We supply drives to machine tool builders, and they want a feed motor for lathes and small machining centres: a 1.6 kW, 3000 rpm AC servo motor with a built-in holding brake and absolute position sensor. It needs 8 N m at stall and 29 N m peak. The brake must hold 8 N m with the power off, because some of these axes hang. When a motor fails the machine stands still, so a fitter must be able to swap the position sensor on site without setting anything up again. Position has to survive a power cut and resolve 0.001 degree.

It must fit existing brackets: a 110 H7 bore 6 mm deep, an 85 mm clear hole beyond it, and four M8 screws on a 145 mm circle. The shaft end is 19 h6 with a keyway for a 6 x 6 DIN 6885 key, its tip 55 mm from the mounting face. It carries 690 N across at the middle of that end and 200 N along. Stay within 280 mm behind the mounting face and 110 mm from the axis on the cable side. On the other sides nothing may leave the 130 mm square. Keep it under 16 kg, so one person can lift it in.

The cabinet gives 200 V class three-phase at up to 40 A peak, 24 V DC for the brake, and 5 V, a 6 V backup battery and a serial pair for the sensor. Customers keep their cables, so use MIL-DTL-5015 receptacles, size 18-10 for power and 10SL-4 for the brake. Expect coolant spray, swarf and 40 °C shops; we need IP65. Plan on 20,000 a year at a factory cost of about 300 dollars.

# The design

## What the axis asks of the motor

At 3000 rpm, 1.6 kW is 1600 / 314 = 5.1 N m. The 8 N m at stall sets the heating and the 29 N m peak sets the current. The 690 N acts 35.5 mm ahead of the mounting face. Coolant and swarf rule out a fan, so heat must leave through the walls and the flange.

## Choosing the layout

| Question | Chosen | Alternative | Why it loses |
|---|---|---|---|
| Magnets | Ferrite blocks standing radially between iron poles | Rare-earth magnets on the rotor's surface | A shorter motor, but far dearer magnets; 280 mm leaves room for ferrite |
| | | Ferrite arcs on the surface | Only glue or a band holds them; here iron lips do |
| Outer wall | The painted stator stack itself | Stack in an aluminium tube | One more casting and bore, and a joint that all the heat must cross |
| Brake | Round the front bearing's boss | Behind that boss | 16 mm more housing and shaft |
| Position sensor | Complete unit with its own bearings | Disc straight on the motor shaft | Saves two bearings, but a spare would need aligning on site |

The stack is an octagon 126 mm across flats. The M8 heads reach in to 72.5 − 6.5 = 66 mm from the axis, and the diagonal flats lie at 63 mm. The corners take the tie bolts.

## Turns, current and heat

The stack is 110 mm long, with 36 slots and eight poles. Each phase has twelve coils of ten turns in series. I estimate 1.1 mWb a pole, which gives 3/√2 × 4 × 120 × 0.0011 × 0.945 = 1.06 N m/A. I count on 1.04, so 8 N m takes 7.7 A.

Two limits fix the number of turns:
- **Ten turns:** the line voltage induced at 3000 rpm is 1.04 × 314 / √3 = 189 V, and 29 N m takes 39 A peak.
- **Eleven turns:** 207 V, too much for the supply.
- **Nine turns:** 44 A peak, too much for the amplifier.

Three 0.71 mm wires in parallel make 1.19 mm², so the copper carries 6.5 A/mm² at stall. A phase is about 38 m long and 0.8 Ω when hot: 3 × 7.7² × 0.8 ≈ 142 W.

## Holding ferrite at 3000 rpm

Each 53 g magnet pulls outward with 0.053 × 314² × 0.0263 ≈ 137 N. Two iron lips, about 1.4 mm thick, carry it along 54.5 mm. A stainless sleeve keeps the shaft from short-circuiting the magnets' inner ends. Eight rods tie the poles to two stainless end plates.

The plates and sleeve are shrunk on seats of 27, 26.5 and 26 mm, so none crosses another's fit. Set screws in the plates balance the rotor in two planes.

## Shaft and bearings

The bearing centres are 169.5 mm apart. The front one carries 690 × 215.5 / 169.5 = 877 N. With 200 N of thrust and the 90 N wave spring, the equivalent load is about 0.56 × 877 + 1.85 × 290 ≈ 1.03 kN. A 6205, rated 14 kN, then lasts about 14,000 hours at full load and speed.

It is clamped in the front housing by a threaded ring and takes the thrust from the shaft end. The rear 6204 slides in its seat as the shaft warms, and an O-ring keeps its outer ring from creeping round.

The shaft is weakest at the inner end of the keyway. Counting only the 15.5 mm circle left there, bending gives 33 MPa and 29 N m of torsion 40 MPa, or 76 MPa combined. The keyway's notch raises that about 2.5 times, to 190 MPa, against the 280 MPa or so that C45 bears in fatigue.

## A brake that holds without power

Six springs of 74 N clamp a lined disc with two faces at 41 mm mean radius. With a hot friction of 0.30, 444 × 0.30 × 2 × 0.041 = 10.9 N m. The 24 V coil opens a gap of 0.25 mm.

The linings are faced after bonding, to 5.1 mm over both. Glue and strip thickness then have no share in the gap, and one spacer length of 10.15 mm suits every brake.

## Position that survives a power cut

A glass disc carries tracks of 1024, 992 and 1023 lines. The phases between them give the angle at standstill. The first, divided by 1024, gives 1,048,576 counts, or 0.00034°. A resolver is tougher, but with one period a turn it would need 360,000 steps from one sine.

The backup battery feeds only a turn counter over a small magnet. Zero is taken from the spindle's drive slot and stored in the unit, so a spare needs no aligning to the magnets. A plain cross slot would fit two ways round, half a turn apart: with eight poles that is two whole electrical periods, so the drive would run either way, but the axis would stand half a turn out. So a nib beside each of the coupling's tongues enters a half slot that lies on one side only. The wrong way round, the unit stands 3 + 3.2 − 4 = 2.2 mm off its seat. The table on which each unit stores its zero drives the spindle with the same tongue and nib, so the coupling can't put a spare's zero half a turn out. The base still can: its four screws are evenly spaced, so it also goes on a quarter or half a turn round, and the axis would stand that much out. One screw hole must move, in base and rear housing alike; the model doesn't have this yet. I expect about 110 °C at this end during stall, so the electronics are rated for 125 °C.

## Materials and processes at 20,000 a year

| Pieces | Material | Process and its demands |
|---|---|---|
| Front housing | Cast iron | Sand cast with 1° draft; turned, milled |
| End ring, rear housing, encoder base | Aluminium A380 | Die cast; seats machined |
| Stator and rotor sheets | M400-50A, 0.5 mm | Progressive dies; bonded with varnish |
| Slot films | PET, class F grade | Drawn U, cut to length |
| Shaft | C45 | Turned, milled, seal land hardened, ground |
| Rotor sleeve, plates, rods | Stainless 304 | Turned; blanked; headed |
| Magnet body, brake hub, spacers | Sintered steel | Pressed; working faces or bore ground |
| Armature, counter plate; brake disc | S235; C45 | Blanked; the first two ground flat |
| Linings | Phenolic | Pressed, bonded, faced |
| Tie bolts; bearing retainer | 23MnB4; 11SMnPb30 | Headed and rolled; turned |
| Cap, lead guard, coupling | PBT-GF30, V0 grade for the first two | Moulded; coupling flanks milled |
| Encoder spindle; disc hub | Stainless 303; 6061-T6 | Turned |
| Brake springs; encoder board | Spring steel; FR4 | Coiled; etched and fitted |
| Cap gasket; nameplate | Nitrile foam; PET | Die cut |

The main bought parts are the magnets, wire, bearings, seal, connectors, code disc, scanning chip, lamp, pins and screws.

## Leads and sealing

Three phase leads run from the power connector to the rear coil ends. Their slack lets the connector be lifted out and soldered, and a moulded guard keeps it off the rotor. An earth lead ends on the rear housing; four spring pins carry earth on to every sheet.

Two brake leads drop through a notch in the magnet body. Thermistor leads pass a grommet to the encoder board. A lip seal closes the shaft, gaskets lie under the connectors and cap, and sealant closes the housing joints.

## Assembly and service

1. Bond, line, pin and wind the stator, then impregnate it.
2. Build the rotor on its shaft, balance it and press on the rear bearing.
3. Screw the finished brake into the front housing.
4. Bolt end ring, stack and rear housing together with four tie bolts, and lower in the rotor.
5. Slide on the front housing, rocking the rotor until the hub's pointed teeth enter the disc. Then fit the front bearing, ring, circlip and seal.
6. Fit the power connector, coupling, encoder and cap.

To change the encoder, a fitter takes off the cap (four screws), unplugs the unit and undoes four M3 screws. The spare's spindle is turned until the unit can be pushed flat onto its seat; only then do the screws go in.

## Check against the brief

| Target | Verdict |
|---|---|
| 1.6 kW at 3000 rpm | To be tested; 189 V induced leaves little of the 200 V, and resistance adds 4.9 × 0.8 × √3 = 7 V. The inductive drop must be worked out before release, and with it whether the drive has to weaken the field |
| 8 N m at stall, 40 °C | To be tested; 142 W, and up to 26 W from the brake coil, must leave partly through the bracket, whose share is still to be calculated |
| 29 N m within 40 A | Missed: 39 A before saturation, and only to about 1500 rpm; saturation will probably take more than the 0.6 A left, so a longer stack with fewer turns and wider teeth must be worked out, within the 27 mm and 1.5 kg still free, and its saturated torque at 40 A calculated, since the 200 V allow hardly more torque per ampere |
| Brake 8 N m | Met by calculation: 10.9 N m new, 10.5 N m at a 0.4 mm gap; friction to be tested |
| 690 N across, 200 N along | Met: 190 of about 280 MPa at the shaft's keyway, about 14,000 h bearing life, for which the brief sets no figure |
| 0.001° | Met in resolution: 0.00034° |
| Position kept through a power cut | Provided for; to be tested |
| Sensor swapped without setting up | Missed in part: the drive needs no aligning and the coupling fits one way only, but the base won't until its screw hole is moved, and a spare's turn count is new, so the axis must be referenced again. The control must write the old turn count into the spare. That count misses any turns made after the sensor failed, so the fitter must first check it against a mark on the axis; ask the buyer whether both can be done |
| Bracket, shaft end, connectors, brake and sensor supplies | Met; pilot 5 mm high, seal boss 74 mm across |
| 280 mm behind the face | Met: 253 mm, over the signal connector but without the cable's plug |
| 110 mm on the cable side | Met: 96 mm, over the power connector but without the cable's plug, which needs more than the 14 mm left; ask the buyer whether this limit and the 280 mm count the plugs |
| 130 mm square | Met: a sand casting this size varies by about ±1.3 mm, so a flange cast at 130 mm could reach 131.3 mm, and the bores for the flange screws' heads lie too near its edges for a smaller one; they are milled to 129.7 ± 0.1 mm. The body stays as cast at 128 mm, 129.3 mm at most, where 129 mm could reach 130.3 mm |
| 16 kg | Met: 14.5 kg |
| IP65 | To be tested |
| 20,000 a year | Dies and moulds chosen for it |
| 300 dollars | Not costed; served by ferrite magnets and the stack as outer wall, but parts and labour must be priced before release |

The brake is for holding, not stopping. Yet a power cut can catch a hanging axis on its way down: such stops must be worked out and tested. The motor's instructions have the drive try the brake at 8 N m, the pull of the axis's weight counted in, at switch-on and then once a shift, to find one that has lost its grip. At a 0.4 mm gap the hot coil, at 10% low voltage, pulls an estimated 440 N against 425 N of springs, so the linings may wear only 0.1 to 0.2 mm. A lead of 15 N on an estimate proves nothing yet: the pull must be measured hot, and the permitted gap reduced if it falls short. Replacing the linings means taking off the front housing, which is workshop work.

The longer stack, the encoder's screw hole, the spare's turn count, the brake's stops from motion, the voltage needed at 3000 rpm and the cost must be settled before release; the model below doesn't have the first two yet.

design.py (build123d, millimetres) builds the pieces and their assembly, and ends with product, the parts list, where each made piece names the folder of its shop programs. Its other words: bodies: what moves as one, the first standing still; joins: how the copies of a body hold; joints: a tree, each at 0 in the pose drawn; after: joints that move first; stops: copies that meet at the end of a range; springs: their two ends; cables: drawn only; order: each copy with the way it comes from, and how far; show: about six seconds of the product at work; stands: false if it is held, hung or bolted down; mounted: what a wall, door or bench holds; part_of: the larger machine; in_place: wound, tied or threaded where it sits; yearly: how many are made in a year; spec: the ratings, loads, sizes and flows of such a product; drives: what moves each axis; tools: tool points with their payload; tolerances: datums, sizes and fits that matter, by piece. Part 1 of 3:

FILE: design.py
"""AC servo motor, 1.6 kW, 3000 rpm, with a spring-applied holding brake and an absolute optical encoder."""

import math

from build123d import *


# Each piece has the motor's axis as its z, pointing to the rear, and the connector side as its +y.
# Stations (_X) are measured along the axis from the flange face.
AXIS_HEIGHT = 65
ROTOR_TURN = -20
PITCH = {2.5: 0.45, 3: 0.5, 4: 0.7, 5: 0.8}  # ISO coarse threads
LEAD_IN = 0.5
DIE_DRAFT, CORE_DRAFT = 1, 2

# Flange: 130 mm servo flange, pilot 110 h7, four M8 clearance holes on a 145 circle
FLANGE, FLANGE_CORNERS, FLANGE_T = 129.7, 165, 7  # milled all round, to 0.1 either way, which leaves room for the paint
MOUNT_CIRCLE, MOUNT_HOLE = 145, 9
SPOT_D, SPOT_X = 16, 5.5  # spot faces for M8 heads on ISO 7092 washers
PILOT_D, PILOT_H = 109.98, 5
BOSS_D, BOSS_H = 74, 10

# Front housing
FRONT_L, FRONT_AF, FRONT_BLEND = 36, 128, 3  # the largest casting stays within 130
LUG = 38.5  # from the middle of a flat to the end of its lug
LUG_CIRCLE, LUG_ANGLE = 134, 61
BOLT_HOLE, HEAD_BORE, HEAD_DEPTH = 5.5, 9, 5.3
SEAL_D, SEAL_OD, SEAL_W = 24, 66, 6
SEAL_FLOOR = -3.7
RETAINER_D, RETAINER_PITCH, RETAINER_ID, RETAINER_L = 56, 1, 42, 6
RETAINER_PIN_CIRCLE, RETAINER_PIN, RETAINER_PIN_DEPTH = 48.5, 3, 3.5  # for a pin spanner
RELIEF_X, RELIEF_W, RELIEF_D = 1.5, 2, 56.4
FRONT_BEARING, FRONT_BEARING_X = (25, 52, 15, 33.6), 3  # 6205: bore, outside, width, inner ring
FRONT_SHOULDER_D = 44
BRAKE_ROOM_D, BRAKE_X, NEST_D, NEST_X = 116, 5, 61.8, 21  # the brake nests round the bearing's boss
SPIGOT_D, SPIGOT_PLAY, SPIGOT_L, RECESS_L = 119, 0.03, 2.7, 3
BRAKE_PAD, BRAKE_PAD_TOP, BRAKE_PAD_HOLE, BRAKE_PLUG_X = 26, 68.5, 16.5, 20.5
PAD_CORNER, PAD_BLEND, EDGE_BREAK = 2, 2, 0.4

# Stator
BODY_AF, BODY_CORNER = 126, 1.5
STACK_X, LAMINATIONS, LAMINATION_T = 55, 220, 0.5
STACK_L = LAMINATIONS * LAMINATION_T
REAR_X = STACK_X + STACK_L
RING_L = STACK_X - FRONT_L
RING_BORE, RING_RIM = 112, 3.5
ROOM_AF, CORNER_BOSS, CORED_HOLE = 118, 10.5, 4.6  # inside both die castings
TIE_CIRCLE, TIE_ANGLE, TIE_HOLE, TIE_THREAD = 123, 22.5, 5.2, 14  # close-fitting tie bolts
TIE_L, TIE_ROLLED, TIE_SOCKET, TIE_SOCKET_DEPTH = 160, 22, 4, 2.8  # M5
# Two ISO 8752 spring pins from each end centre the housings without play. They overlap in the stack's middle, so they bite and earth every sheet
DOWEL_ANGLE, DOWEL_D, DOWEL_L, DOWEL_WALL, DOWEL_SLOT = 67.5, 5, 70, 1, 0.6
DOWEL_PROUD, DOWEL_DEPTH = 8, 9
FRONT_DOWEL_ANGLE = DOWEL_ANGLE + 90
LUG_THREAD = 14
STATOR_BORE, SLOTS, TOOTH_W = 78, 36, 3.2
SLOT_MOUTH, SLOT_NECK, SLOT_TOP, SLOT_FLOOR, SLOT_CORNER = 2, 39.9, 40.7, 54, 0.55
FILM, FILM_LAP, LINER_CUFF, SEPARATOR_CUFF = 0.35, 3, 2, 4  # wedge and separator are U-shaped and lap the liner
LINER_L, SEPARATOR_L = STACK_L + 2 * LINER_CUFF, STACK_L + 2 * SEPARATOR_CUFF
SEPARATOR_R = 48  # between the two coil sides in a slot
COIL_SPAN, COIL_LAYERS = 4, ((SLOT_TOP + FILM, SEPARATOR_R), (SEPARATOR_R + FILM, SLOT_FLOOR - FILM))  # slots spanned; both layers in a slot
END_LAYERS, END_WIDE, OVERHANG = ((41.2, 47.4), (48.6, 53.6)), 4.4, 14.5  # end turns: radii, half angle, length
END_STRAIGHT, END_RISE = 4.2, ((5.5, 0.9), (7.5, 0.6), (9.5, 0.3), (11.5, 0))  # past the stack, and the share of the span still to go
NOSE_EDGE = 1.5
BAND_W = 9  # phase insulation between the two layers of end turns; it starts under the separators, and the coils trap it
TAPE_T, TAPE_WIDE = 0.15, 0.5  # on each coil that lies between two other phases: thickness, and the angle that it adds a side
STITCHES, LACING_W, LACING_T, LACING_PLAY = 12, 2, 0.3, 0.2  # at each end
THERMISTOR_R, THERMISTOR_ANGLE, THERMISTOR, THERMISTOR_WALL = 49.5, 150, (3, 6, 1.4), 0.5  # in a sleeve, on the nose of an end turn
PLATE_X, PLATE_L, PLATE_W, PLATE_T = 138, 50, 49, 0.2  # nameplate

# Rotor, spoke type
POLES, ROTOR_D, CROWN_R = 8, 77, 28  # 0.5 of air over the middle of each pole
MAGNET_W, MAGNET_T, MAGNET_L, MAGNET_TOP, LIP_GAP = 20, 10, 54.5, 36.3, 5.5  # two to a pocket, a sheet short of each end
GLUE_PLAY, POCKET_PLAY, POLE_RING = 0.1, 0.2, 0.5
# Three seats, each smaller than the one before, so that no piece crosses another's fit
FRONT_PLATE_BORE, SLEEVE_BORE, REAR_PLATE_BORE = 27, 26.5, 26
SLEEVE_D, SLEEVE_L = 31, 109.5  # once shrunk on; it centres the sheets within 0.02
SLEEVE_SWELL = 0.04  # the shrink fit widens it, so it is ground that much under
SLEEVE_GROUND_D = SLEEVE_D - SLEEVE_SWELL
END_PLATE_D, END_PLATE_T = 74, 4
ROTOR_PIN_D, ROTOR_PIN_L, ROTOR_PIN_PROUD = 3, 8, 2.5  # clocks the poles to the encoder's drive slot
ROTOR_PIN_SEAT, ROTOR_PIN_DRILL = ROTOR_PIN_D - 0.02, ROTOR_PIN_D - 0.2
BALANCE_CIRCLE, BALANCE_D, BALANCE_L = 64, 5, 5  # eight M5 holes in each plate take set screws: two planes, to G2.5
ROD_D, ROD_CIRCLE, ROD_HEAD, ROD_HEAD_H = 5, 56, 7.5, 1.5
ROD_GRIP = STACK_L + 2 * END_PLATE_T

# Shaft: end 19 h6 with a keyway for DIN 6885 6 x 6
TIP_X, END_D, SHOULDER_X = -55, 19, -16
RUNOUT_R, RUNOUT_DEPTH, RUNOUT_X = 1, 0.3, -17.1  # round groove for the grinding wheel, at the shoulder
KEYWAY_W, KEYWAY_DEPTH, KEYWAY_L = 6, 3.5, 37
TIP_HOLES, TIP_THREAD, CENTRE_D, CENTRE_DRILL, CENTRE_DEPTH = 11, 8, 4.5, 2, 5
SEAT_X, CLIP_GROOVE, CLIP_SLOT, CLIP_T = -1, 23.9, 1.3, 1.2  # DIN 471 25 x 1.2
BEARING_FIT, SHRINK_FIT, BOND_PLAY = 0.01, 0.04, 0.02  # oversize of the seats; room for retaining compound
HUB_BORE, HUB_X, HUB_L = 32, 22, 24
KEY_W, KEY_H, KEY_L, KEY_DEPTH = 10, 8, 22, 5  # DIN 6885 A
COLLAR_D = 36
REAR_BEARING, REAR_BEARING_X = (20, 47, 14, 28.6), 173  # 6204
TAIL_D, TAIL_X, DRIVE_SLOT, DRIVE_SLOT_DEPTH = 16, 195, 4, 3.5
TAIL_CENTRE_D, TAIL_CENTRE_DEPTH = 9, 9  # the centre's cone stays whole under the slot, for grinding

# Brake
MAGNET_BODY_D, MAGNET_BODY_BORE, MAGNET_BODY_L, MAGNET_BACK = 113, 62, 18, 4.5
GROOVE_ID, GROOVE_OD, LEAD_NOTCH = 75, 91, 7
BRAKE_CIRCLE, SPACER_CIRCLE, SPACER_ANGLE, SPRING_ANGLE, FIXING_ANGLE = 102, 100, 15, 45, 75
FIXING_HOLE, FIXING_BORE, FIXING_THREAD = 4.5, 7.5, 6.6
SPRINGS, SPRING_POCKET, SPRING_D, SPRING_WIRE, SPRING_COILS, SPRING_FREE = 6, 7, 6.5, 1.2, 7, 17.4  # 74 N each
BRAKE_GAP = 0.25  # 0.2 to 0.3 when new; the hot coil still opens 0.4 at 21.6 V
ARMATURE_D, ARMATURE_BORE, ARMATURE_T = 111, 56, 4.8
DISC_D, DISC_T, LINING_ID, LINING_T, LINING_BOND = 90, 2, 74, 1.5, 0.05
LINED_T, LINED_BAND = DISC_T + 2 * (LINING_BOND + LINING_T), 0.03  # over both linings, which are faced after bonding
COUNTER_D, COUNTER_BORE, COUNTER_T, COUNTER_EAR, SINK_D = 92, 60, 3.8, 14, 9
SPACER_D, SPACER_BORE, GUIDE_PLAY = 8, 4.3, 0.2
TEETH, TEETH_ROOT, TEETH_TIP, TEETH_PLAY = 20, 46, 51, 0.15
TEETH_LEAD, TEETH_POINT, TEETH_LAND = 1.5, 1, 0.15  # flanks and tips lead into the disc, and end in a flat for the punch
SPACER_X = BRAKE_X + MAGNET_BODY_L
ARMATURE_X = SPACER_X + BRAKE_GAP
LINING_X = ARMATURE_X + ARMATURE_T
COUNTER_X = LINING_X + LINED_T
SPACER_L = COUNTER_X - SPACER_X
SPRING_L = ARMATURE_X - BRAKE_X - MAGNET_BACK

# Rear housing
REAR_L, REAR_AF, REAR_PARTING = 43, 127, 24
PEDESTAL, PEDESTAL_TOP, POWER_PLUG_X = 35, 72, 187
PEDESTAL_HOLE = 27
REAR_WALL, REAR_CORED = 4, 23
TUBE_D, TUBE_START, REAR_SHAFT_HOLE = 56, 7, 24
WAVE_OD, WAVE_ID, WAVE_T, WAVE_H = 46.6, 39.2, 0.6, 2.2
REAR_SEAT_END = REAR_BEARING_X - REAR_X + REAR_BEARING[2] + WAVE_H
REAR_SEAT_D = REAR_BEARING[1] + 0.02  # G6: the outer ring slides
CREEP_CORD, CREEP_GROOVE_D, CREEP_GROOVE_W, CREEP_GROOVE_Z = 2, 50.3, 2.7, 16.5  # an O-ring keeps that ring from creeping round when hot
GUARD_D, GUARD_SEAT, GUARD_T, GUARD_L, GUARD_END = 79, 55, 1.5, 7.5, 15.5  # shuts the leads' room off from the rotor
RIB_T, RIB_H, SCREW_BOSS, SCREW_BOSS_H = 3, 12, 8, 8
EARTH_AT, EARTH_THREAD = (20, 40), 7.5
WIRE_HOLE, WIRE_HOLE_R, WIRE_HOLE_ANGLE = 5, 40.5, 112.5
ENCODER_X = REAR_X + REAR_L
ENCODER_PILOT, ENCODER_PLAY, ENCODER_CIRCLE, ENCODER_ANGLE = 48, 0.1, 78, 45
M3_THREAD, CAP_THREAD = 7, 13

# Encoder
BASE_D, BASE_T, BASE_PILOT_H, BASE_BOSS, BASE_BOSS_TOP, BASE_HOLE = 70, 3, 3, 25, 12.5, 15
SMALL_BEARING = (8, 19, 6, 11.5)  # 698, bonded in
SMALL_BEARING_X = ENCODER_X - BASE_PILOT_H
PRELOAD_D, PRELOAD_BORE, PRELOAD_L = 18.9, 15.8, 2  # spacer between the outer rings; the inner rings stand free, and are bonded under 20 N
SMALL_BEARING_PITCH = SMALL_BEARING[2] + PRELOAD_L
POST_CIRCLE, POST_D, POST_ANGLE, POST_TOP, POST_THREAD = 75, 6, 90, 17, 5.5
COUPLING_T, COUPLING_PLAY, TONGUE_H, TONGUE_W = 3, 0.5, 3.2, 4.02  # end play for the stack's tolerance, none in turning
TONGUE_BAND = 0.02  # either way on the tongues' width
TONGUE_SLIT, TONGUE_SLIT_DEPTH = 1, 3  # each tongue is two cheeks that spring in the slot and slide with about 40 N
COUPLING_BORE = 6
NIB_R, NIB_L, NIB_W = 6.25, 2.5, 2.4  # a nib beside each tongue enters a half slot with play, so that the coupling fits one way only
SPINDLE_X = TAIL_X + COUPLING_T + 2 * COUPLING_PLAY
SPINDLE_NECK = 11
DISC_HUB_X = SMALL_BEARING_X + SMALL_BEARING_PITCH + SMALL_BEARING[2]
DISC_HUB_D, DISC_HUB_L, DISC_HUB_NOSE, DISC_SEAT, DISC_BORE = 22, 5.2, 2, 3.5, 14
CENTRING_PLAY = 0.3  # the disc is nudged until its tracks run true within 0.005 on the bearings, then the glue is cured
CODE_D, CODE_T = 65, 1  # glass
# Three chrome tracks. The phase of the others against the first gives the angle at standstill; the first, interpolated to 10 bits, 1,048,576 counts a turn
TRACK_LINES, TRACK_R, TRACK_PITCH, TRACK_W = (1024, 992, 1023), 29.7, 1, 0.8
SCANNER, SCANNER_T, SCANNER_WINDOW = 5, 0.9, (3, 2)
TURNS_MAGNET_D, TURNS_MAGNET_L = 6, 2.5  # in the spindle's end, under the board's turn counter
LAMP_ANGLE, LAMP_BOSS, LAMP_SEAT, LAMP_HOLE, LAMP_BORE, LAMP_SLOT = 270, 9, 7.5, 4.8, 5.6, 4.5  # for a TO-46 can
LAMP_TOP = DISC_HUB_X + DISC_SEAT - 1 - ENCODER_X
BOARD_D, BOARD_T, BOARD_EAR, BOARD_HOLE = 70, 1.6, 8, 2.7
BOARD_X = ENCODER_X + POST_TOP  # leaves 0.6 between the scanning chip and the disc

# Cap
GASKET_T, GASKET_SET = 1, 0.85  # under the connectors: as cut, and squeezed
FOAM_T, FOAM_SET, CAP_STOP = 2, 1.35, 7  # under the cap, whose four stops set the squeeze
CAP_X, CAP_RIM_X = ENCODER_X + FOAM_SET, 214
CAP_END_X, CAP_WALL, DOME_AF, DOME_DRAFT, DOME_EDGE = 247, 2.5, 94, 8, 4
WELL, WELL_DEPTH, WELL_Y, WELL_HOLE = 28, 6, 16, 13
CAP_HOLE, FOAM_HOLE, FOAM_INSIDE = 4.5, 7.2, 100

# Connectors: flange, flange thickness, hole spacing, shell, shell height, rear body, rear length
POWER_PLUG = (35, 3, 27, 28.6, 20, 25.4, 8)  # MIL-DTL-5015 size 18-10, thread 1 1/8-18 UNEF
BRAKE_PLUG = (25.4, 2.5, 18.3, 15.9, 15, 15.9, 5)  # MIL-DTL-5015 size 10SL-4, thread 5/8-24 UNEF
SIGNAL_PLUG = (22, 2, 16, 14, 9, 12.5, 4)  # ten pins
POWER_PIN = 4.2
POWER_PINS = [(x * POWER_PIN, y * POWER_PIN) for x in (-1, 1) for y in (-1, 1)]
BRAKE_PINS = [(-2, 0), (2, 0)]
CUP_L = 3  # solder cups


def polar(radius, angle):
    return radius * math.cos(math.radians(angle)), radius * math.sin(math.radians(angle))


def circle_of(diameter, count, start):
    return [polar(diameter / 2, start + 360 * k / count) for k in range(count)]


def tan(angle):
    return math.tan(math.radians(angle))


def half_section(*points):
    """A half section through (radius, z), to revolve about z."""
    with BuildSketch(Plane.XZ) as half:
        Polygon(*points, align=None)
    return half.sketch


def octagon(across, corner, z=0):
    with BuildSketch(Plane.XY.offset(z)) as outline:
        RegularPolygon(across / 2, 8, major_radius=False, rotation=22.5)
        fillet(outline.vertices(), corner)
    return outline.sketch


def lugged(across, lug, corner, z=0):
    """The octagon with each main flat run on into a lug, all to the same hand."""
    flat = across / 2
    quarter = [(flat, flat * tan(22.5)), (lug, flat * math.sqrt(2) - lug), (lug, flat), (-flat * tan(22.5), flat)]
    with BuildSketch(Plane.XY.offset(z)) as outline:
        Polygon(*[Vector(p).rotate(Axis.Z, 90 * k) for k in range(4) for p in quarter], align=None)
        fillet(outline.vertices(), corner)
    return outline.sketch


def drill_depth(size, thread):
    return thread + 2 * PITCH[size]


def blind_hole(d, depth, drill, deep):
    """A hole that runs from z = 0 toward -z, finished to d for depth, and drilled a little deeper."""
    with BuildPart() as hole:
        revolve(half_section((0, 0), (d / 2, 0), (d / 2, -depth), (drill / 2, -depth), (drill / 2, -deep), (0, -deep - drill / 2 * tan(20))), Axis.Z)
    return hole.part


def drilled(d, depth):
    with BuildPart() as hole:
        revolve(half_section((0, 0), (d / 2, 0), (d / 2, -depth), (0, -depth - d / 2 * tan(20))), Axis.Z)
    return hole.part


def tapped(size, thread):
    return blind_hole(size, thread, size - PITCH[size], drill_depth(size, thread))


def dowel_hole():
    return drilled(DOWEL_D, DOWEL_DEPTH)


def facing_front(z):
    return Plane((0, 0, z), (1, 0, 0), (0, 0, -1))


def facing_up(height, z):
    return Plane((0, height, z), (1, 0, 0), (0, 1, 0))


UP = (Align.CENTER, Align.CENTER, Align.MIN)
DOWN = (Align.CENTER, Align.CENTER, Align.MAX)


# ---------------------------------------------------------------- housings

FRONT_SEAT_END = FRONT_BEARING_X + FRONT_BEARING[2]
FRONT_NOSE = [(BOSS_D / 2 - 1, -BOSS_H), (BOSS_D / 2, 1 - BOSS_H), (BOSS_D / 2, -PILOT_H), (PILOT_D / 2 - LEAD_IN, -PILOT_H),
              (PILOT_D / 2, LEAD_IN - PILOT_H), (PILOT_D / 2, 0)]
FRONT_BORE = [(SEAL_OD / 2 + 0.3, -BOSS_H), (SEAL_OD / 2, 0.8 - BOSS_H), (SEAL_OD / 2, SEAL_FLOOR), (RETAINER_D / 2, SEAL_FLOOR),
              (RETAINER_D / 2, RELIEF_X), (RELIEF_D / 2, RELIEF_X), (RELIEF_D / 2, RELIEF_X + RELIEF_W),
              (FRONT_BEARING[1] / 2 + LEAD_IN, RELIEF_X + RELIEF_W), (FRONT_BEARING[1] / 2, RELIEF_X + RELIEF_W + LEAD_IN),
              (FRONT_BEARING[1] / 2, FRONT_SEAT_END), (FRONT_SHOULDER_D / 2, FRONT_SEAT_END), (FRONT_SHOULDER_D / 2, NEST_X)]


def front_form(stock=0):
    """The outside of the front housing: flange and cast, lugged body. With stock, as cast: on both end faces and round the flange, whose edge is then drafted."""
    with BuildPart() as form:
        with Locations((0, 0, -stock)):
            Box(FLANGE_CORNERS, FLANGE_CORNERS, FLANGE_T + stock, align=UP)
        extrude(lugged(FRONT_AF, LUG + 0.5, 3.5, FLANGE_T), FRONT_L - FLANGE_T + stock, taper=DIE_DRAFT)
        back = form.faces().filter_by(Plane.XY).sort_by(Axis.Z)[1]
        fillet(back.inner_wires()[0].edges(), FRONT_BLEND)
        with BuildSketch(Plane.XY.offset(-stock)) as flange:
            grow = stock * (1 + tan(DIE_DRAFT))
            Rectangle(FLANGE + 2 * grow, FLANGE + 2 * grow)
            Circle(FLANGE_CORNERS / 2 + grow, mode=Mode.INTERSECT)
            fillet(flange.vertices(), 4)
        extrude(amount=FRONT_L + 2 * stock + 1, taper=DIE_DRAFT if stock else 0, mode=Mode.INTERSECT)
    return form.part


def brake_pad():
    """The brake connector's pad, with the cast blend at its foot. It runs on toward the flange, where it is milled off."""
    foot, run, skirt = FRONT_AF / 2 - (FRONT_L - FLANGE_T) * tan(DIE_DRAFT), 2 * PAD_CORNER, PAD_BLEND + 0.2
    with BuildPart() as pad:
        with BuildSketch(facing_up(foot, BRAKE_PLUG_X - run / 2)):
            RectangleRounded(BRAKE_PAD + 2 * skirt, BRAKE_PAD + run + 2 * skirt, PAD_CORNER + skirt)
        extrude(amount=-1)
        with BuildSketch(facing_up(foot, BRAKE_PLUG_X - run / 2)):
            RectangleRounded(BRAKE_PAD, BRAKE_PAD + run, PAD_CORNER)
        extrude(amount=BRAKE_PAD_TOP - foot)
        fillet(pad.faces().filter_by(Plane.XZ).sort_by(Axis.Y)[1].inner_wires()[0].edges(), PAD_BLEND)
        split(bisect_by=Plane.XY.offset(BRAKE_PLUG_X - BRAKE_PAD / 2), keep=Keep.TOP)
    return pad.part


def make_front_housing():
    with BuildPart() as housing:
        add(front_form())
        ends = housing.faces().sort_by(Axis.Z)
        chamfer(ends[0].edges() + ends[-1].edges(), EDGE_BREAK)
        revolve(half_section((0, -BOSS_H), *FRONT_NOSE, (0, 0)), Axis.Z)
        add(brake_pad())
        revolve(half_section((0, -BOSS_H), *FRONT_BORE, (NEST_D / 2 - LEAD_IN, NEST_X), (NEST_D / 2, NEST_X - LEAD_IN), (NEST_D / 2, BRAKE_X),
                             (BRAKE_ROOM_D / 2, BRAKE_X), (BRAKE_ROOM_D / 2, FRONT_L - RECESS_L), (SPIGOT_D / 2, FRONT_L - RECESS_L),
                             (SPIGOT_D / 2, FRONT_L - LEAD_IN), (SPIGOT_D / 2 + LEAD_IN, FRONT_L), (0, FRONT_L)), Axis.Z, mode=Mode.SUBTRACT)
        with PolarLocations(MOUNT_CIRCLE / 2, 4, 45):
            Hole(MOUNT_HOLE / 2)
            Cone(MOUNT_HOLE / 2 + LEAD_IN, MOUNT_HOLE / 2 - LEAD_IN, 2 * LEAD_IN, align=UP, mode=Mode.SUBTRACT)
            with Locations((0, 0, SPOT_X)):
                Cylinder(SPOT_D / 2, FRONT_L, align=UP, mode=Mode.SUBTRACT)
        with PolarLocations(LUG_CIRCLE / 2, 4, LUG_ANGLE):
            Hole(BOLT_HOLE / 2)
            Cylinder(HEAD_BORE / 2, HEAD_DEPTH, align=UP, mode=Mode.SUBTRACT)
            Cone(HEAD_BORE / 2 + LEAD_IN, HEAD_BORE / 2 - LEAD_IN, 2 * LEAD_IN, align=UP, mode=Mode.SUBTRACT)
        with Locations((0, 0, BRAKE_X)), PolarLocations(BRAKE_CIRCLE / 2, 3, FIXING_ANGLE):
            add(tapped(4, FIXING_THREAD), mode=Mode.SUBTRACT)
        with Locations(facing_up(BRAKE_PAD_TOP, BRAKE_PLUG_X)):
            Cylinder(BRAKE_PAD_HOLE / 2, 14, align=DOWN, mode=Mode.SUBTRACT)
            with GridLocations(BRAKE_PLUG[2], BRAKE_PLUG[2], 2, 2):
                add(tapped(3, M3_THREAD), mode=Mode.SUBTRACT)
    return housing.part


RING_SPIGOT_R = (SPIGOT_D - SPIGOT_PLAY) / 2
RING_SPIGOT = [(RING_SPIGOT_R - LEAD_IN, -SPIGOT_L), (RING_SPIGOT_R, LEAD_IN - SPIGOT_L), (RING_SPIGOT_R, 0)]


def cored_room(stock, z):
    """The outline of the room in a die casting at its mouth: an even wall, and a boss in each corner."""
    with BuildSketch(Plane.XY.offset(z)) as room:
        add(octagon(ROOM_AF + 2 * stock * tan(CORE_DRAFT), 1))
        with PolarLocations(TIE_CIRCLE / 2, 8, TIE_ANGLE):
            Circle(CORNER_BOSS / 2 - stock * tan(CORE_DRAFT), mode=Mode.SUBTRACT)
        fillet(room.vertices(), 2.5)
    return room.sketch


def cored_corners(depth, stock):
    """Drafted holes from z = 0 toward +z that thin the four corners without a tie bolt."""
    with BuildPart() as holes:
        with Locations((0, 0, -stock)), PolarLocations(TIE_CIRCLE / 2, 4, DOWEL_ANGLE):
            Cone(CORED_HOLE / 2 + stock * tan(DIE_DRAFT), CORED_HOLE / 2 - depth * tan(DIE_DRAFT), depth + stock, align=UP)
    return holes.part


def ring_form(stock=0):
    """The end ring as cast: flush with the stack, growing toward the front by its draft, with stock on the faces."""
    grow = (RING_L + stock) * tan(DIE_DRAFT)
    with BuildPart() as form:
        extrude(lugged(BODY_AF + 2 * grow, LUG - 0.5 + grow, 2.5, -stock), RING_L + 2 * stock, taper=DIE_DRAFT)
        extrude(cored_room(stock, RING_L + stock), RING_L + stock - RING_RIM, dir=(0, 0, -1), taper=CORE_DRAFT, mode=Mode.SUBTRACT)
        add(mirror(cored_corners(RING_L - RING_RIM, stock), Plane.XY.offset(RING_L / 2), mode=Mode.PRIVATE), mode=Mode.SUBTRACT)
    return form.part


def make_end_ring():
    with BuildPart() as ring:
        add(ring_form())
        revolve(half_section((0, -SPIGOT_L), *RING_SPIGOT, (0, 0)), Axis.Z)
        Hole(RING_BORE / 2)
        with Locations(*[Location((x, y, 0), (180, 0, 0)) for x, y in circle_of(LUG_CIRCLE, 4, LUG_ANGLE)]):
            add(tapped(5, LUG_THREAD), mode=Mode.SUBTRACT)
        with Locations((0, 0, RING_L)):
            with PolarLocations(TIE_CIRCLE / 2, 4, TIE_ANGLE):
                add(tapped(5, TIE_THREAD), mode=Mode.SUBTRACT)
            with PolarLocations(TIE_CIRCLE / 2, 2, FRONT_DOWEL_ANGLE):
                add(dowel_hole(), mode=Mode.SUBTRACT)
    return ring.part


REAR_FLOOR = REAR_L - REAR_WALL
REAR_BORE = [(REAR_SEAT_D / 2 + LEAD_IN, TUBE_START), (REAR_SEAT_D / 2, TUBE_START + LEAD_IN), (REAR_SEAT_D / 2, REAR_SEAT_END),
             (REAR_SHAFT_HOLE / 2, REAR_SEAT_END), (REAR_SHAFT_HOLE / 2, REAR_SEAT_END + REAR_WALL)]
ENCODER_BORE = [(ENCODER_PILOT / 2 + LEAD_IN, REAR_L), (ENCODER_PILOT / 2, REAR_L - LEAD_IN), (ENCODER_PILOT / 2, REAR_SEAT_END + REAR_WALL)]


def pedestal_hole(above=0):
    """The drafted way for the power connector's body."""
    top = PEDESTAL_HOLE / 2 + above * tan(CORE_DRAFT)
    with BuildPart() as hole:
        with Locations(facing_up(PEDESTAL_TOP + above, POWER_PLUG_X - REAR_X)):
            Cone(PEDESTAL_HOLE / 2 - 16 * tan(CORE_DRAFT), top, 16 + above, align=DOWN)
    return hole.part


def rear_form(stock=0):
    """The rear housing as cast: a drafted shell with its bearing tube, ribs and bosses, with stock on the faces."""
    middle = POWER_PLUG_X - REAR_X
    with BuildPart() as form:
        extrude(octagon(REAR_AF, 2, REAR_PARTING), REAR_L - REAR_PARTING + stock, taper=DIE_DRAFT)
        extrude(octagon(REAR_AF, 2, REAR_PARTING), REAR_PARTING + stock, dir=(0, 0, -1), taper=DIE_DRAFT)
        with BuildSketch(facing_up(PEDESTAL_TOP + 2, REAR_PARTING)) as pedestal:
            front, back, half = REAR_PARTING - middle + PEDESTAL / 2, REAR_PARTING - middle - PEDESTAL / 2, PEDESTAL / 2 + 0.2
            side = [(half + back * tan(DIE_DRAFT), back), (half, 0), (half - front * tan(DIE_DRAFT), front)]
            Polygon(*side, *[(-x, y) for x, y in side[::-1]], align=None)
            fillet([v for v in pedestal.vertices() if abs(v.Y) > 1], PAD_CORNER)
        extrude(amount=-13)
        reach = PEDESTAL / 2 + 0.5
        fillet([edge for edge in form.edges() if all(abs(v.X) < reach and abs(v.Z - middle) < reach and abs(v.Y - REAR_AF / 2) < 1 for v in edge.vertices())], PAD_BLEND)
        extrude(cored_room(stock, -stock), REAR_FLOOR + stock, taper=CORE_DRAFT, mode=Mode.SUBTRACT)
        add(cored_corners(REAR_CORED, stock), mode=Mode.SUBTRACT)
        with Locations((0, 0, TUBE_START - stock)):
            height = REAR_FLOOR - TUBE_START + stock
            Cone(TUBE_D / 2 - stock * tan(CORE_DRAFT), TUBE_D / 2 + (height - stock) * tan(CORE_DRAFT), height, align=UP)
        with BuildSketch(Plane.XY.offset(REAR_FLOOR)):
            with PolarLocations((TUBE_D + ROOM_AF) / 4, 4, ENCODER_ANGLE):
                Rectangle((ROOM_AF - TUBE_D) / 2 + 3, RIB_T + 1)
        extrude(amount=RIB_H, dir=(0, 0, -1), taper=CORE_DRAFT)
        with Locations((0, 0, REAR_FLOOR)), Locations(*circle_of(ENCODER_CIRCLE, 4, ENCODER_ANGLE), EARTH_AT):
            Cone(SCREW_BOSS / 2, SCREW_BOSS / 2 + 0.5, SCREW_BOSS_H, align=DOWN)
        add(pedestal_hole(2), mode=Mode.SUBTRACT)
    return form.part


def make_rear_housing():
    with BuildPart() as housing:
        add(rear_form())
        split(bisect_by=facing_up(PEDESTAL_TOP, 0), keep=Keep.BOTTOM)
        revolve(half_section((0, TUBE_START), *REAR_BORE, *ENCODER_BORE[::-1], (0, REAR_L)), Axis.Z, mode=Mode.SUBTRACT)
        with Locations((0, 0, CREEP_GROOVE_Z)):
            Cylinder(CREEP_GROOVE_D / 2, CREEP_GROOVE_W, align=UP, mode=Mode.SUBTRACT)
        seat = GUARD_SEAT / 2
        revolve(half_section((seat - LEAD_IN, TUBE_START), (seat, TUBE_START + LEAD_IN), (seat, GUARD_END), (seat + 3, GUARD_END), (seat + 3, TUBE_START)), Axis.Z, mode=Mode.SUBTRACT)
        with Locations(*[Location((x, y, 0), (180, 0, 0)) for x, y in circle_of(TIE_CIRCLE, 2, DOWEL_ANGLE)]):
            add(dowel_hole(), mode=Mode.SUBTRACT)
        with Locations((0, 0, REAR_L)):
            with PolarLocations(TIE_CIRCLE / 2, 4, TIE_ANGLE):
                CounterBoreHole(BOLT_HOLE / 2, HEAD_BORE / 2, HEAD_DEPTH)
            with PolarLocations(TIE_CIRCLE / 2, 4, DOWEL_ANGLE):
                add(tapped(4, CAP_THREAD), mode=Mode.SUBTRACT)
            with PolarLocations(ENCODER_CIRCLE / 2, 4, ENCODER_ANGLE):
                add(tapped(3, M3_THREAD), mode=Mode.SUBTRACT)
            with Locations(polar(WIRE_HOLE_R, WIRE_HOLE_ANGLE)):
                Hole(WIRE_HOLE / 2)
        with Locations(Location((*EARTH_AT, REAR_FLOOR - SCREW_BOSS_H), (180, 0, 0))):
            add(tapped(4, EARTH_THREAD), mode=Mode.SUBTRACT)
        with Locations(facing_up(PEDESTAL_TOP, POWER_PLUG_X - REAR_X)), GridLocations(POWER_PLUG[2], POWER_PLUG[2], 2, 2):
            add(tapped(3, M3_THREAD), mode=Mode.SUBTRACT)
    return housing.part


def make_lead_guard():
    """A sleeve that sits on the bearing tube, and a flange that fills the bore of the end turns."""
    bore, lean = (GUARD_SEAT + GLUE_PLAY) / 2, GUARD_L * tan(DIE_DRAFT)
    with BuildPart() as guard:
        revolve(half_section((bore + lean / 2, 0), (bore + GUARD_T, 0), (bore + GUARD_T + lean, GUARD_L - GUARD_T), (GUARD_D / 2, GUARD_L - GUARD_T),
                             (GUARD_D / 2, GUARD_L), (bore, GUARD_L)), Axis.Z)
    return guard.part


CAP_RIM, CAP_L = CAP_RIM_X - CAP_X, CAP_END_X - CAP_X
WELL_FLOOR = CAP_L - WELL_DEPTH


def cap_dome(inset):
    """The dome with its connector well: the outside, or with inset the room inside."""
    with BuildPart() as dome:
        extrude(octagon(DOME_AF - 2 * inset * (1 - tan(DOME_DRAFT)), 14 - inset, CAP_RIM - inset), CAP_L - CAP_RIM, taper=DOME_DRAFT)
        fillet(dome.faces().sort_by(Axis.Z)[-1].edges(), DOME_EDGE - inset)
        with BuildSketch(Plane.XY.offset(CAP_L - inset)):
            with Locations((0, WELL_Y)):
                RectangleRounded(WELL + 2 * inset, WELL + 2 * inset, 3 + inset)
        extrude(amount=WELL_DEPTH, dir=(0, 0, -1), taper=3, mode=Mode.SUBTRACT)
    return dome.part


def cap_holes():
    """The drafted through holes: four for the screws, one for the connector."""
    with BuildPart() as holes:
        with Locations((0, 0, -FOAM_SET)), PolarLocations(TIE_CIRCLE / 2, 4, DOWEL_ANGLE):
            Cone(CAP_HOLE / 2, CAP_HOLE / 2 + 0.1, CAP_RIM + FOAM_SET, align=UP)
        with Locations((0, WELL_Y, WELL_FLOOR)):
            Cone(WELL_HOLE / 2, WELL_HOLE / 2 + 0.05, CAP_WALL, align=DOWN)
    return holes.part


def make_cap():
    with BuildPart() as cap:
        extrude(octagon(BODY_AF + 0.4, 2), CAP_RIM, taper=DIE_DRAFT)
        fillet(cap.faces().sort_by(Axis.Z)[-1].edges(), 0.8)
        add(cap_dome(0))
        with BuildSketch() as tray:
            add(octagon(BODY_AF - 2 * CAP_WALL, 1))
            with PolarLocations(TIE_CIRCLE / 2, 4, DOWEL_ANGLE):
                Circle(FOAM_HOLE / 2 + 1.7, mode=Mode.SUBTRACT)
            fillet([v for v in tray.vertices() if abs(math.degrees(math.atan2(v.Y, v.X)) % 90 - DOWEL_ANGLE) < 10], 1)
        extrude(amount=CAP_RIM - CAP_WALL, taper=DIE_DRAFT, mode=Mode.SUBTRACT)
        add(cap_dome(CAP_WALL), mode=Mode.SUBTRACT)
        with Locations((0, WELL_Y, WELL_FLOOR)), GridLocations(SIGNAL_PLUG[2], SIGNAL_PLUG[2], 2, 2):
            Cone(2.9, 3.05, 9.5, align=DOWN)  # bosses for the connector's screws
            Cone(1.1, 1.18, 7.8, align=DOWN, mode=Mode.SUBTRACT)
        with PolarLocations(TIE_CIRCLE / 2, 4, DOWEL_ANGLE):
            Cone(CAP_STOP / 2 - 0.05, CAP_STOP / 2, FOAM_SET, align=DOWN)
        add(cap_holes(), mode=Mode.SUBTRACT)
    return cap.part


def make_cap_gasket():
    with BuildPart() as gasket:
        with BuildSketch():
            add(octagon(BODY_AF, 2))
            add(octagon(FOAM_INSIDE, 6), mode=Mode.SUBTRACT)
            with PolarLocations(TIE_CIRCLE / 2, 4, DOWEL_ANGLE):
                Circle(FOAM_HOLE / 2, mode=Mode.SUBTRACT)
        extrude(amount=FOAM_T)
    return gasket.part


def make_nameplate():
    with BuildPart() as plate:
        with BuildSketch():
            RectangleRounded(PLATE_L, PLATE_W, 1)
        extrude(amount=PLATE_T)
    return plate.part


TIE_HEAD = [(2.5, 0), (4.25, 0), (4.25, 4.6), (3.85, 5)]  # as an M5 socket screw's


def make_tie_bolt():
    with BuildPart() as bolt:
        revolve(half_section((0, -TIE_L), (2.5, -TIE_L), *TIE_HEAD, (0, TIE_HEAD[-1][1])), Axis.Z)
        with BuildSketch(Plane.XY.offset(TIE_HEAD[-1][1])):
            RegularPolygon(TIE_SOCKET / 2, 6, major_radius=False)
        extrude(amount=-TIE_SOCKET_DEPTH, mode=Mode.SUBTRACT)
    return bolt.part


RETAINER_OUTSIDE = [(RETAINER_D / 2 - 0.8, 0), (RETAINER_D / 2, 0.8), (RETAINER_D / 2, RETAINER_L - 0.8), (RETAINER_D / 2 - 0.8, RETAINER_L)]


def make_retainer():
    with BuildPart() as retainer:
        revolve(half_section((RETAINER_ID / 2, 0), *RETAINER_OUTSIDE, (RETAINER_ID / 2, RETAINER_L)), Axis.Z)
        with PolarLocations(RETAINER_PIN_CIRCLE / 2, 4):
            Cylinder(RETAINER_PIN / 2, RETAINER_PIN_DEPTH, align=UP, mode=Mode.SUBTRACT)
    return retainer.part


# ---------------------------------------------------------------- stator

SLOT_LEAN = 180 / SLOTS


def slot_half(radius, inset=0):
    """Half the width of a slot between parallel teeth."""
    return radius * tan(SLOT_LEAN) - (TOOTH_W / 2 + inset) / math.cos(math.radians(SLOT_LEAN))


SLOT_SIDE = [(STATOR_BORE / 2 - 1, SLOT_MOUTH / 2), (SLOT_NECK, SLOT_MOUTH / 2), (SLOT_TOP, slot_half(SLOT_TOP)), (SLOT_FLOOR, slot_half(SLOT_FLOOR))]


def mirrored(side):
    return [(x, -y) for x, y in side] + side[::-1]


def make_stator_lamination():
    with BuildSketch() as slot:
        Polygon(*mirrored(SLOT_SIDE), align=None)
        fillet(slot.vertices().group_by(Axis.X)[-1], SLOT_CORNER)
    with BuildPart() as lamination:
        with BuildSketch():
            add(octagon(BODY_AF, BODY_CORNER))
            Circle(STATOR_BORE / 2, mode=Mode.SUBTRACT)
            with PolarLocations(0, SLOTS):
                add(slot.sketch, mode=Mode.SUBTRACT)
            with PolarLocations(TIE_CIRCLE / 2, 4, TIE_ANGLE):
                Circle(TIE_HOLE / 2, mode=Mode.SUBTRACT)
            with PolarLocations(TIE_CIRCLE / 2, 4, DOWEL_ANGLE):
                Circle(DOWEL_D / 2, mode=Mode.SUBTRACT)
        extrude(amount=LAMINATION_T)
    return lamination.part


def folded_film(base, tips, inset):
    """A U of film in a slot: its back lies at the radius base, and its legs run inset from the teeth to the radius tips."""
    inner = base + math.copysign(FILM, tips - base)
    with BuildSketch() as fold:
        Polygon(*mirrored([(r, slot_half(r, inset)) for r in sorted((base, tips))]), align=None)
        Polygon(*mirrored([(r, slot_half(r, inset + FILM)) for r in sorted((inner, tips))]), align=None, mode=Mode.SUBTRACT)
        for radius, corner in ((base, SLOT_CORNER), (inner, SLOT_CORNER - FILM)):
            fillet([v for v in fold.vertices() if abs(v.X - radius) < 1e-4], corner)
    return fold.sketch


def make_slot_liner():
    with BuildPart() as liner:
        extrude(folded_film(SLOT_FLOOR, SLOT_TOP, 0), LINER_L, dir=(0, 0, 1))
    return liner.part


def make_slot_wedge():
    with BuildPart() as wedge:
        extrude(folded_film(SLOT_TOP, SLOT_TOP + FILM_LAP, FILM), LINER_L, dir=(0, 0, 1))
    return wedge.part


def make_slot_separator():
    with BuildPart() as separator:
        extrude(folded_film(SEPARATOR_R, SEPARATOR_R + FILM_LAP, FILM), SEPARATOR_L, dir=(0, 0, 1))
    return separator.part


HALF_SPAN = COIL_SPAN * SLOT_LEAN
NOSE = (END_LAYERS[0][0], END_LAYERS[1][1])


def coil_side(low, high):
    """What the films leave of one layer of a slot."""
    lap, corner = low - FILM + FILM_LAP, SLOT_CORNER - FILM
    side = [(low, slot_half(low, 2 * FILM) - corner), (low + corner, slot_half(low + corner, 2 * FILM)), (lap, slot_half(lap, 2 * FILM)), (lap, slot_half(lap, FILM)),
            (high - corner, slot_half(high - corner, FILM)), (high, slot_half(high, FILM) - corner)]
    with BuildSketch() as section:
        Polygon(*mirrored(side), align=None)
    return section.sketch


def end_turn(start, tape=0):
    """A coil's diamond end from z = start, with the stack's face at z = 0; with tape, as thick as it is once taped."""
    wide = END_WIDE + (TAPE_WIDE if tape else 0)

    def quad(points, z):
        return Face(Wire.make_polygon([(x, y, z) for x, y in points]))

    def bundle(radii, angle, z):
        low, high = radii[0] - tape, radii[1] + tape
        return quad([polar(low, angle - wide), polar(high, angle - wide), polar(high, angle + wide), polar(low, angle + wide)], z)

    with BuildPart() as turn:
        for way, radii in zip((-1, 1), END_LAYERS):
            bar = mirrored([(r, slot_half(r, 2 * FILM + 0.05 - tape)) for r in (radii[0] + 0.1 - tape, radii[1] - 0.2 + tape)])
            bar = [tuple(Vector(p).rotate(Axis.Z, way * HALF_SPAN))[:2] for p in bar]
            loft([quad(bar, z) for z in sorted({start, END_STRAIGHT})] + [bundle(radii, way * HALF_SPAN * share, z) for z, share in END_RISE], ruled=True)
        loft([bundle(NOSE, 0, END_RISE[-1][0]), bundle(NOSE, 0, OVERHANG - NOSE_EDGE), bundle((NOSE[0] + NOSE_EDGE, NOSE[1] - NOSE_EDGE), 0, OVERHANG + tape)], ruled=True)
    return turn.part


def make_stator_coil():
    """One lap coil: a side in the top of one slot, a side in the bottom of another, and a diamond end turn at each end."""
    end = end_turn(LINER_CUFF)
    with BuildPart() as coil:
        for way, layer in zip((-1, 1), COIL_LAYERS):
            with BuildSketch(Plane.XY.offset(-LINER_CUFF)):
                add(coil_side(*layer), rotation=way * HALF_SPAN)
            extrude(amount=LINER_L, dir=(0, 0, 1))
        mirror(end, Plane.XY)
        with Locations((0, 0, STACK_L)):
            add(end)
    return coil.part


def make_rear_phase_tape():
    with BuildPart() as tape:
        add(end_turn(END_STRAIGHT, TAPE_T))
        add(end_turn(LINER_CUFF), mode=Mode.SUBTRACT)
    return tape.part


def make_front_phase_tape():
    with BuildPart() as tape:
        mirror(make_rear_phase_tape(), Plane.XY)
    return tape.part


def make_phase_band():
    with BuildPart() as band:
        Cylinder(SEPARATOR_R, BAND_W, align=UP)
        Hole(SEPARATOR_R - FILM)
    return band.part


def make_lacing():
    """One stitch: between two coil sides at a tooth, and round all the end turns."""
    low, high, shoulder = NOSE[0] - 2 * LACING_PLAY, NOSE[1] + LACING_PLAY, OVERHANG - NOSE_EDGE
    with BuildPart() as stitch:
        with BuildSketch(Plane.XZ):
            loop = Polygon((low, LINER_CUFF), (high, LINER_CUFF), (high, shoulder + LACING_PLAY), (NOSE[1] - NOSE_EDGE, OVERHANG), (NOSE[0] + NOSE_EDGE - LACING_PLAY, OVERHANG),
                           (low, shoulder + LACING_PLAY), align=None)
            offset(amount=LACING_T)
            add(loop, mode=Mode.SUBTRACT)
        extrude(amount=LACING_W / 2, both=True)
    return stitch.part


def make_thermistor():
    with BuildPart() as bead:
        Box(*THERMISTOR, align=UP)
        fillet(bead.edges().filter_by(Axis.Z), 1)
    return bead.part


THERMISTOR_SLEEVE = [size + 2 * THERMISTOR_WALL for size in THERMISTOR]


def make_thermistor_sleeve():
    """Shrunk over the bead, and open only where the double-insulated leads leave, away from the coil."""
    with BuildPart() as sleeve:
        Box(*THERMISTOR_SLEEVE, align=UP)
        fillet(sleeve.edges().filter_by(Axis.Z), 1 + THERMISTOR_WALL)
        with Locations((0, 0, THERMISTOR_WALL)):
            add(make_thermistor(), mode=Mode.SUBTRACT)
        with BuildSketch(Plane.XY.offset(THERMISTOR_SLEEVE[2])):
            SlotOverall(2.8, 1.4)
        extrude(amount=-THERMISTOR_WALL, mode=Mode.SUBTRACT)
    return sleeve.part


# ---------------------------------------------------------------- rotor

FRONT_PLATE_X = STACK_X - END_PLATE_T
HUB_END = HUB_X + HUB_L
# The shaft's steps from the tip: diameter, station where it ends
SHAFT_STEPS = [(END_D - 0.005, SHOULDER_X), (SEAL_D, SEAT_X), (FRONT_BEARING[0] + BEARING_FIT, FRONT_SEAT_END), (HUB_BORE - BOND_PLAY, HUB_END),
               (COLLAR_D, FRONT_PLATE_X), (FRONT_PLATE_BORE + SHRINK_FIT, STACK_X), (SLEEVE_BORE + SHRINK_FIT, REAR_X), (REAR_PLATE_BORE + SHRINK_FIT, REAR_BEARING_X),
               (REAR_BEARING[0] + BEARING_FIT, REAR_BEARING_X + REAR_BEARING[2]), (TAIL_D, TAIL_X)]
ROTOR_PIN_X, ROTOR_PIN_FOOT = FRONT_PLATE_X + END_PLATE_T / 2, FRONT_PLATE_BORE / 2 + ROTOR_PIN_PROUD - ROTOR_PIN_L


def shaft_outline(steps=SHAFT_STEPS):
    """(radius, z) along the shaft, with a lead-in on each step's outer edge."""
    points, start = [], TIP_X
    for k, (d, end) in enumerate(steps):
        rises, falls = k == 0 or steps[k - 1][0] < d, k == len(steps) - 1 or steps[k + 1][0] < d
        edge = {FRONT_SEAT_END: 0.3, STACK_X: 0.2, REAR_X: 0.2, REAR_BEARING_X: 0.2}.get(end, LEAD_IN)  # the bearings' shoulders stay over 30.6 and 25.6
        points += [(d / 2 - edge, start), (d / 2, start + (1.2 if end == SEAT_X else edge))] if rises else [(d / 2, start)]
        points += [(d / 2, end - edge), (d / 2 - edge, end)] if falls else [(d / 2, end)]
        start = end
    return points


def make_shaft():
    with BuildPart() as shaft:
        revolve(half_section((0, TIP_X), *shaft_outline(), (0, TAIL_X)), Axis.Z)
        groove, start = CLIP_GROOVE / 2, FRONT_BEARING_X - CLIP_SLOT
        revolve(half_section((groove, start), (COLLAR_D / 2, start), (COLLAR_D / 2, FRONT_BEARING_X), (groove, FRONT_BEARING_X)), Axis.Z, mode=Mode.SUBTRACT)
        with Locations((0, 0, RUNOUT_X)):
            Torus(END_D / 2 - RUNOUT_DEPTH + RUNOUT_R, RUNOUT_R, mode=Mode.SUBTRACT)
        with Locations(Plane((COLLAR_D / 2, 0, ROTOR_PIN_X), z_dir=(1, 0, 0))):
            add(blind_hole(ROTOR_PIN_SEAT, COLLAR_D / 2 - ROTOR_PIN_FOOT, ROTOR_PIN_DRILL, COLLAR_D / 2 - ROTOR_PIN_FOOT + 1), mode=Mode.SUBTRACT)
        with BuildSketch(Plane.YZ.offset(END_D / 2 - KEYWAY_DEPTH)):
            with Locations((0, TIP_X)):
                SlotOverall(2 * KEYWAY_L, KEYWAY_W, rotation=90)
        extrude(amount=KEYWAY_W, mode=Mode.SUBTRACT)
        with BuildSketch(Plane.YZ.offset(HUB_BORE / 2 - KEY_DEPTH)):
            with Locations((0, HUB_X + HUB_L / 2)):
                SlotOverall(KEY_L, KEY_W, rotation=90)
        extrude(amount=KEY_H, mode=Mode.SUBTRACT)
        with Locations(facing_front(TIP_X)):
            CounterSinkHole(CENTRE_DRILL / 2, CENTRE_D / 2, CENTRE_DEPTH, 60)
            with GridLocations(0, TIP_HOLES, 1, 2):
                add(tapped(4, TIP_THREAD), mode=Mode.SUBTRACT)
        with Locations((0, 0, TAIL_X)):
            CounterSinkHole(CENTRE_DRILL / 2, TAIL_CENTRE_D / 2, TAIL_CENTRE_DEPTH, 60)
            Box(TAIL_D, DRIVE_SLOT, DRIVE_SLOT_DEPTH, align=DOWN, mode=Mode.SUBTRACT)
            Box(DRIVE_SLOT, TAIL_D, DRIVE_SLOT_DEPTH, align=(Align.CENTER, Align.MAX, Align.MAX), mode=Mode.SUBTRACT)  # half slot for the coupling's nib
    return shaft.part


POLE_ANGLE = 180 / POLES
MAGNET_POCKET = mirrored([(SLEEVE_D / 2 + POLE_RING, (MAGNET_T + POCKET_PLAY) / 2), (MAGNET_TOP, (MAGNET_T + POCKET_PLAY) / 2),
                          (MAGNET_TOP, LIP_GAP / 2), (ROTOR_D / 2 + 1, LIP_GAP / 2)])


def crowned_poles():
    """The rotor's outline: each pole face is an arc tighter than the bore, for a sine-shaped field."""
    offset = ROTOR_D / 2 - CROWN_R
    along, across = polar(offset, POLE_ANGLE)
    valley = along + math.sqrt(CROWN_R**2 - across**2)
    with BuildSketch() as outline:
        with BuildLine():
            for k in range(POLES):
                ThreePointArc(polar(valley, 2 * k * POLE_ANGLE), polar(ROTOR_D / 2, (2 * k + 1) * POLE_ANGLE), polar(valley, (2 * k + 2) * POLE_ANGLE))
        make_face()
    return outline.sketch


def make_rotor_lamination():
    with BuildPart() as lamination:
        with BuildSketch():
            add(crowned_poles())
            Circle((SLEEVE_D + BOND_PLAY) / 2, mode=Mode.SUBTRACT)  # a thin ring, which saturates, ties the poles
            with PolarLocations(0, POLES):
                Polygon(*MAGNET_POCKET, align=None, mode=Mode.SUBTRACT)
            with PolarLocations(ROD_CIRCLE / 2, POLES, POLE_ANGLE):
                Circle((ROD_D + GLUE_PLAY) / 2, mode=Mode.SUBTRACT)
        extrude(amount=LAMINATION_T)
    return lamination.part


def make_magnet():
    with BuildPart() as magnet:
        with Locations((MAGNET_TOP - MAGNET_W / 2, 0)):
            Box(MAGNET_W, MAGNET_T, MAGNET_L, align=UP)
        chamfer(magnet.edges().filter_by(Axis.Z), 0.3)
    return magnet.part


def make_rotor_sleeve():
    with BuildPart() as sleeve:
        Cylinder(SLEEVE_GROUND_D / 2, SLEEVE_L, align=UP)
        Hole(SLEEVE_BORE / 2)
        chamfer(sleeve.edges().filter_by(GeomType.CIRCLE), LEAD_IN)
    return sleeve.part


def plate_bore(diameter):
    return [(diameter / 2 + LEAD_IN, 0), (diameter / 2, LEAD_IN), (diameter / 2, END_PLATE_T)]

def end_plate(bore):
    with BuildPart() as plate:
        revolve(half_section(*plate_bore(bore), (END_PLATE_D / 2, END_PLATE_T), (END_PLATE_D / 2, 0)), Axis.Z)
        with PolarLocations(ROD_CIRCLE / 2, POLES, POLE_ANGLE):
            Hole((ROD_D + GLUE_PLAY) / 2)
        with PolarLocations(BALANCE_CIRCLE / 2, POLES):
            Hole(BALANCE_D / 2)
    return plate.part


PIN_NOTCH_W, PIN_NOTCH_R = ROTOR_PIN_D + 0.05, FRONT_PLATE_BORE / 2 + ROTOR_PIN_PROUD + 0.3


def make_rotor_end_plate():
    with BuildPart() as plate:
        add(end_plate(FRONT_PLATE_BORE))
        Box(PIN_NOTCH_R, PIN_NOTCH_W, END_PLATE_T, align=(Align.MIN, Align.CENTER, Align.MIN), mode=Mode.SUBTRACT)
    return plate.part


def make_rotor_rear_plate():
    return end_plate(REAR_PLATE_BORE)


def make_rotor_rod():
    with BuildPart() as rod:
        Cylinder(ROD_D / 2, ROD_GRIP, align=UP)
        with Locations((0, 0, -ROD_HEAD_H), (0, 0, ROD_GRIP)):
            Cylinder(ROD_HEAD / 2, ROD_HEAD_H, align=UP)  # one head is formed, the other staked
    return rod.part


# ---------------------------------------------------------------- brake

def magnet_recesses():
    """What is sunk into the magnet body's face: coil groove, notch for the leads, spring pockets and screw heads."""
    with BuildSketch() as recesses:
        Circle(GROOVE_OD / 2)
        Rectangle(LEAD_NOTCH, MAGNET_BODY_D, align=(Align.CENTER, Align.MIN))
        Circle(MAGNET_BODY_D / 2, mode=Mode.INTERSECT)
        Circle(GROOVE_ID / 2, mode=Mode.SUBTRACT)
        with PolarLocations(BRAKE_CIRCLE / 2, SPRINGS, SPRING_ANGLE):
            Circle(SPRING_POCKET / 2)
        with PolarLocations(BRAKE_CIRCLE / 2, 3, FIXING_ANGLE):
            Circle(FIXING_BORE / 2)
    return recesses.sketch


def make_magnet_body():
    with BuildPart() as body:
        Cylinder(MAGNET_BODY_D / 2, MAGNET_BODY_L, align=UP)
        Hole(MAGNET_BODY_BORE / 2)
        with BuildSketch(Plane.XY.offset(MAGNET_BACK)):
            add(magnet_recesses())
        extrude(amount=MAGNET_BODY_L, mode=Mode.SUBTRACT)
        with PolarLocations(BRAKE_CIRCLE / 2, 3, FIXING_ANGLE):
            Hole(FIXING_HOLE / 2)
        with PolarLocations(SPACER_CIRCLE / 2, 3, SPACER_ANGLE):
            Hole(2)  # M4
    return body.part


BRAKE_COIL = (GROOVE_ID / 2 + 0.4, GROOVE_OD / 2 - 0.4, 12.6)  # inner and outer radius, height
COIL_BED = 0.25  # resin that insulates the winding from the groove's floor


def make_brake_coil():
    with BuildPart() as coil:
        Cylinder(BRAKE_COIL[1], BRAKE_COIL[2], align=UP)
        Hole(BRAKE_COIL[0])
    return coil.part


def make_potting():
    inner, outer, high = BRAKE_COIL
    top = MAGNET_BODY_L - MAGNET_BACK - 0.4
    with BuildPart() as resin:
        Cylinder(GROOVE_OD / 2, top, align=UP)
        Hole(GROOVE_ID / 2)
        revolve(half_section((inner, COIL_BED), (outer, COIL_BED), (outer, COIL_BED + high), (inner, COIL_BED + high)), Axis.Z, mode=Mode.SUBTRACT)
        with Locations((0, outer, COIL_BED)):
            Box(LEAD_NOTCH, 3, high, align=UP, mode=Mode.SUBTRACT)  # the leads come out here
    return resin.part


def make_brake_spring():
    with BuildPart() as spring:
        Cylinder(SPRING_D / 2, SPRING_L, align=UP)
        Hole(SPRING_D / 2 - SPRING_WIRE)
    return spring.part


def armature_outline():
    """Three notches run on the spacers; the other three let the fixing screws through."""
    with BuildSketch() as outline:
        Circle(ARMATURE_D / 2)
        with PolarLocations(SPACER_CIRCLE / 2 + 5, 6, SPACER_ANGLE):
            SlotCenterToCenter(10, SPACER_D + GUIDE_PLAY, mode=Mode.SUBTRACT)
        fillet([v for v in outline.vertices() if math.hypot(v.X, v.Y) > ARMATURE_D / 2 - 0.1 and abs(v.Y) > 0.1], 2.5)
    return outline.sketch


def make_armature():
    with BuildPart() as armature:
        extrude(armature_outline(), ARMATURE_T)
        Hole(ARMATURE_BORE / 2)
    return armature.part


def counter_outline():
    with BuildSketch() as outline:
        Circle(COUNTER_D / 2)
        with PolarLocations(SPACER_CIRCLE / 2, 3, SPACER_ANGLE):
            Rectangle(COUNTER_EAR, COUNTER_EAR)
        Circle(ARMATURE_D / 2, mode=Mode.INTERSECT)
        fillet([v for v in outline.vertices() if abs(v.Y) > 0.1], 2.5)
    return outline.sketch


def make_counter_plate():
    with BuildPart() as plate:
        extrude(counter_outline(), COUNTER_T)
        Hole(COUNTER_BORE / 2)
        with Locations((0, 0, COUNTER_T)), PolarLocations(SPACER_CIRCLE / 2, 3, SPACER_ANGLE):
            CounterSinkHole(FIXING_HOLE / 2, SINK_D / 2, counter_sink_angle=90)
    return plate.part


def make_spacer():
    with BuildPart() as spacer:
        Cylinder(SPACER_D / 2, SPACER_L, align=UP)
        Hole(SPACER_BORE / 2)
    return spacer.part


def spline_points(play=0, point=0):
    """The corners of the hub's teeth, flanks at 25 degrees; with play, those of the disc's bore; with point, the hub's where they are pointed."""
    root, tip = TEETH_ROOT / 2 + 2 * play - point / 2, TEETH_TIP / 2 + 2 * play - 2 * point
    middle = (TEETH_ROOT + TEETH_TIP) / 4
    half = lambda r: math.degrees((math.pi * middle / TEETH / 2 + play - 1.5 * point + (middle - r) * tan(25)) / r)
    tooth = [(root, -half(root)), (tip, -half(tip)), (tip, half(tip)), (root, half(root))]
    return [polar(r, a + 360 * k / TEETH) for k in range(TEETH) for r, a in tooth]


def make_brake_disc():
    with BuildPart() as disc:
        with BuildSketch():
            Circle(DISC_D / 2)
            Polygon(*spline_points(TEETH_PLAY), align=None, mode=Mode.SUBTRACT)
        extrude(amount=DISC_T)
    return disc.part


def make_lining():
    with BuildPart() as lining:
        Cylinder(DISC_D / 2, LINING_T, align=UP)
        Hole(LINING_ID / 2)
    return lining.part
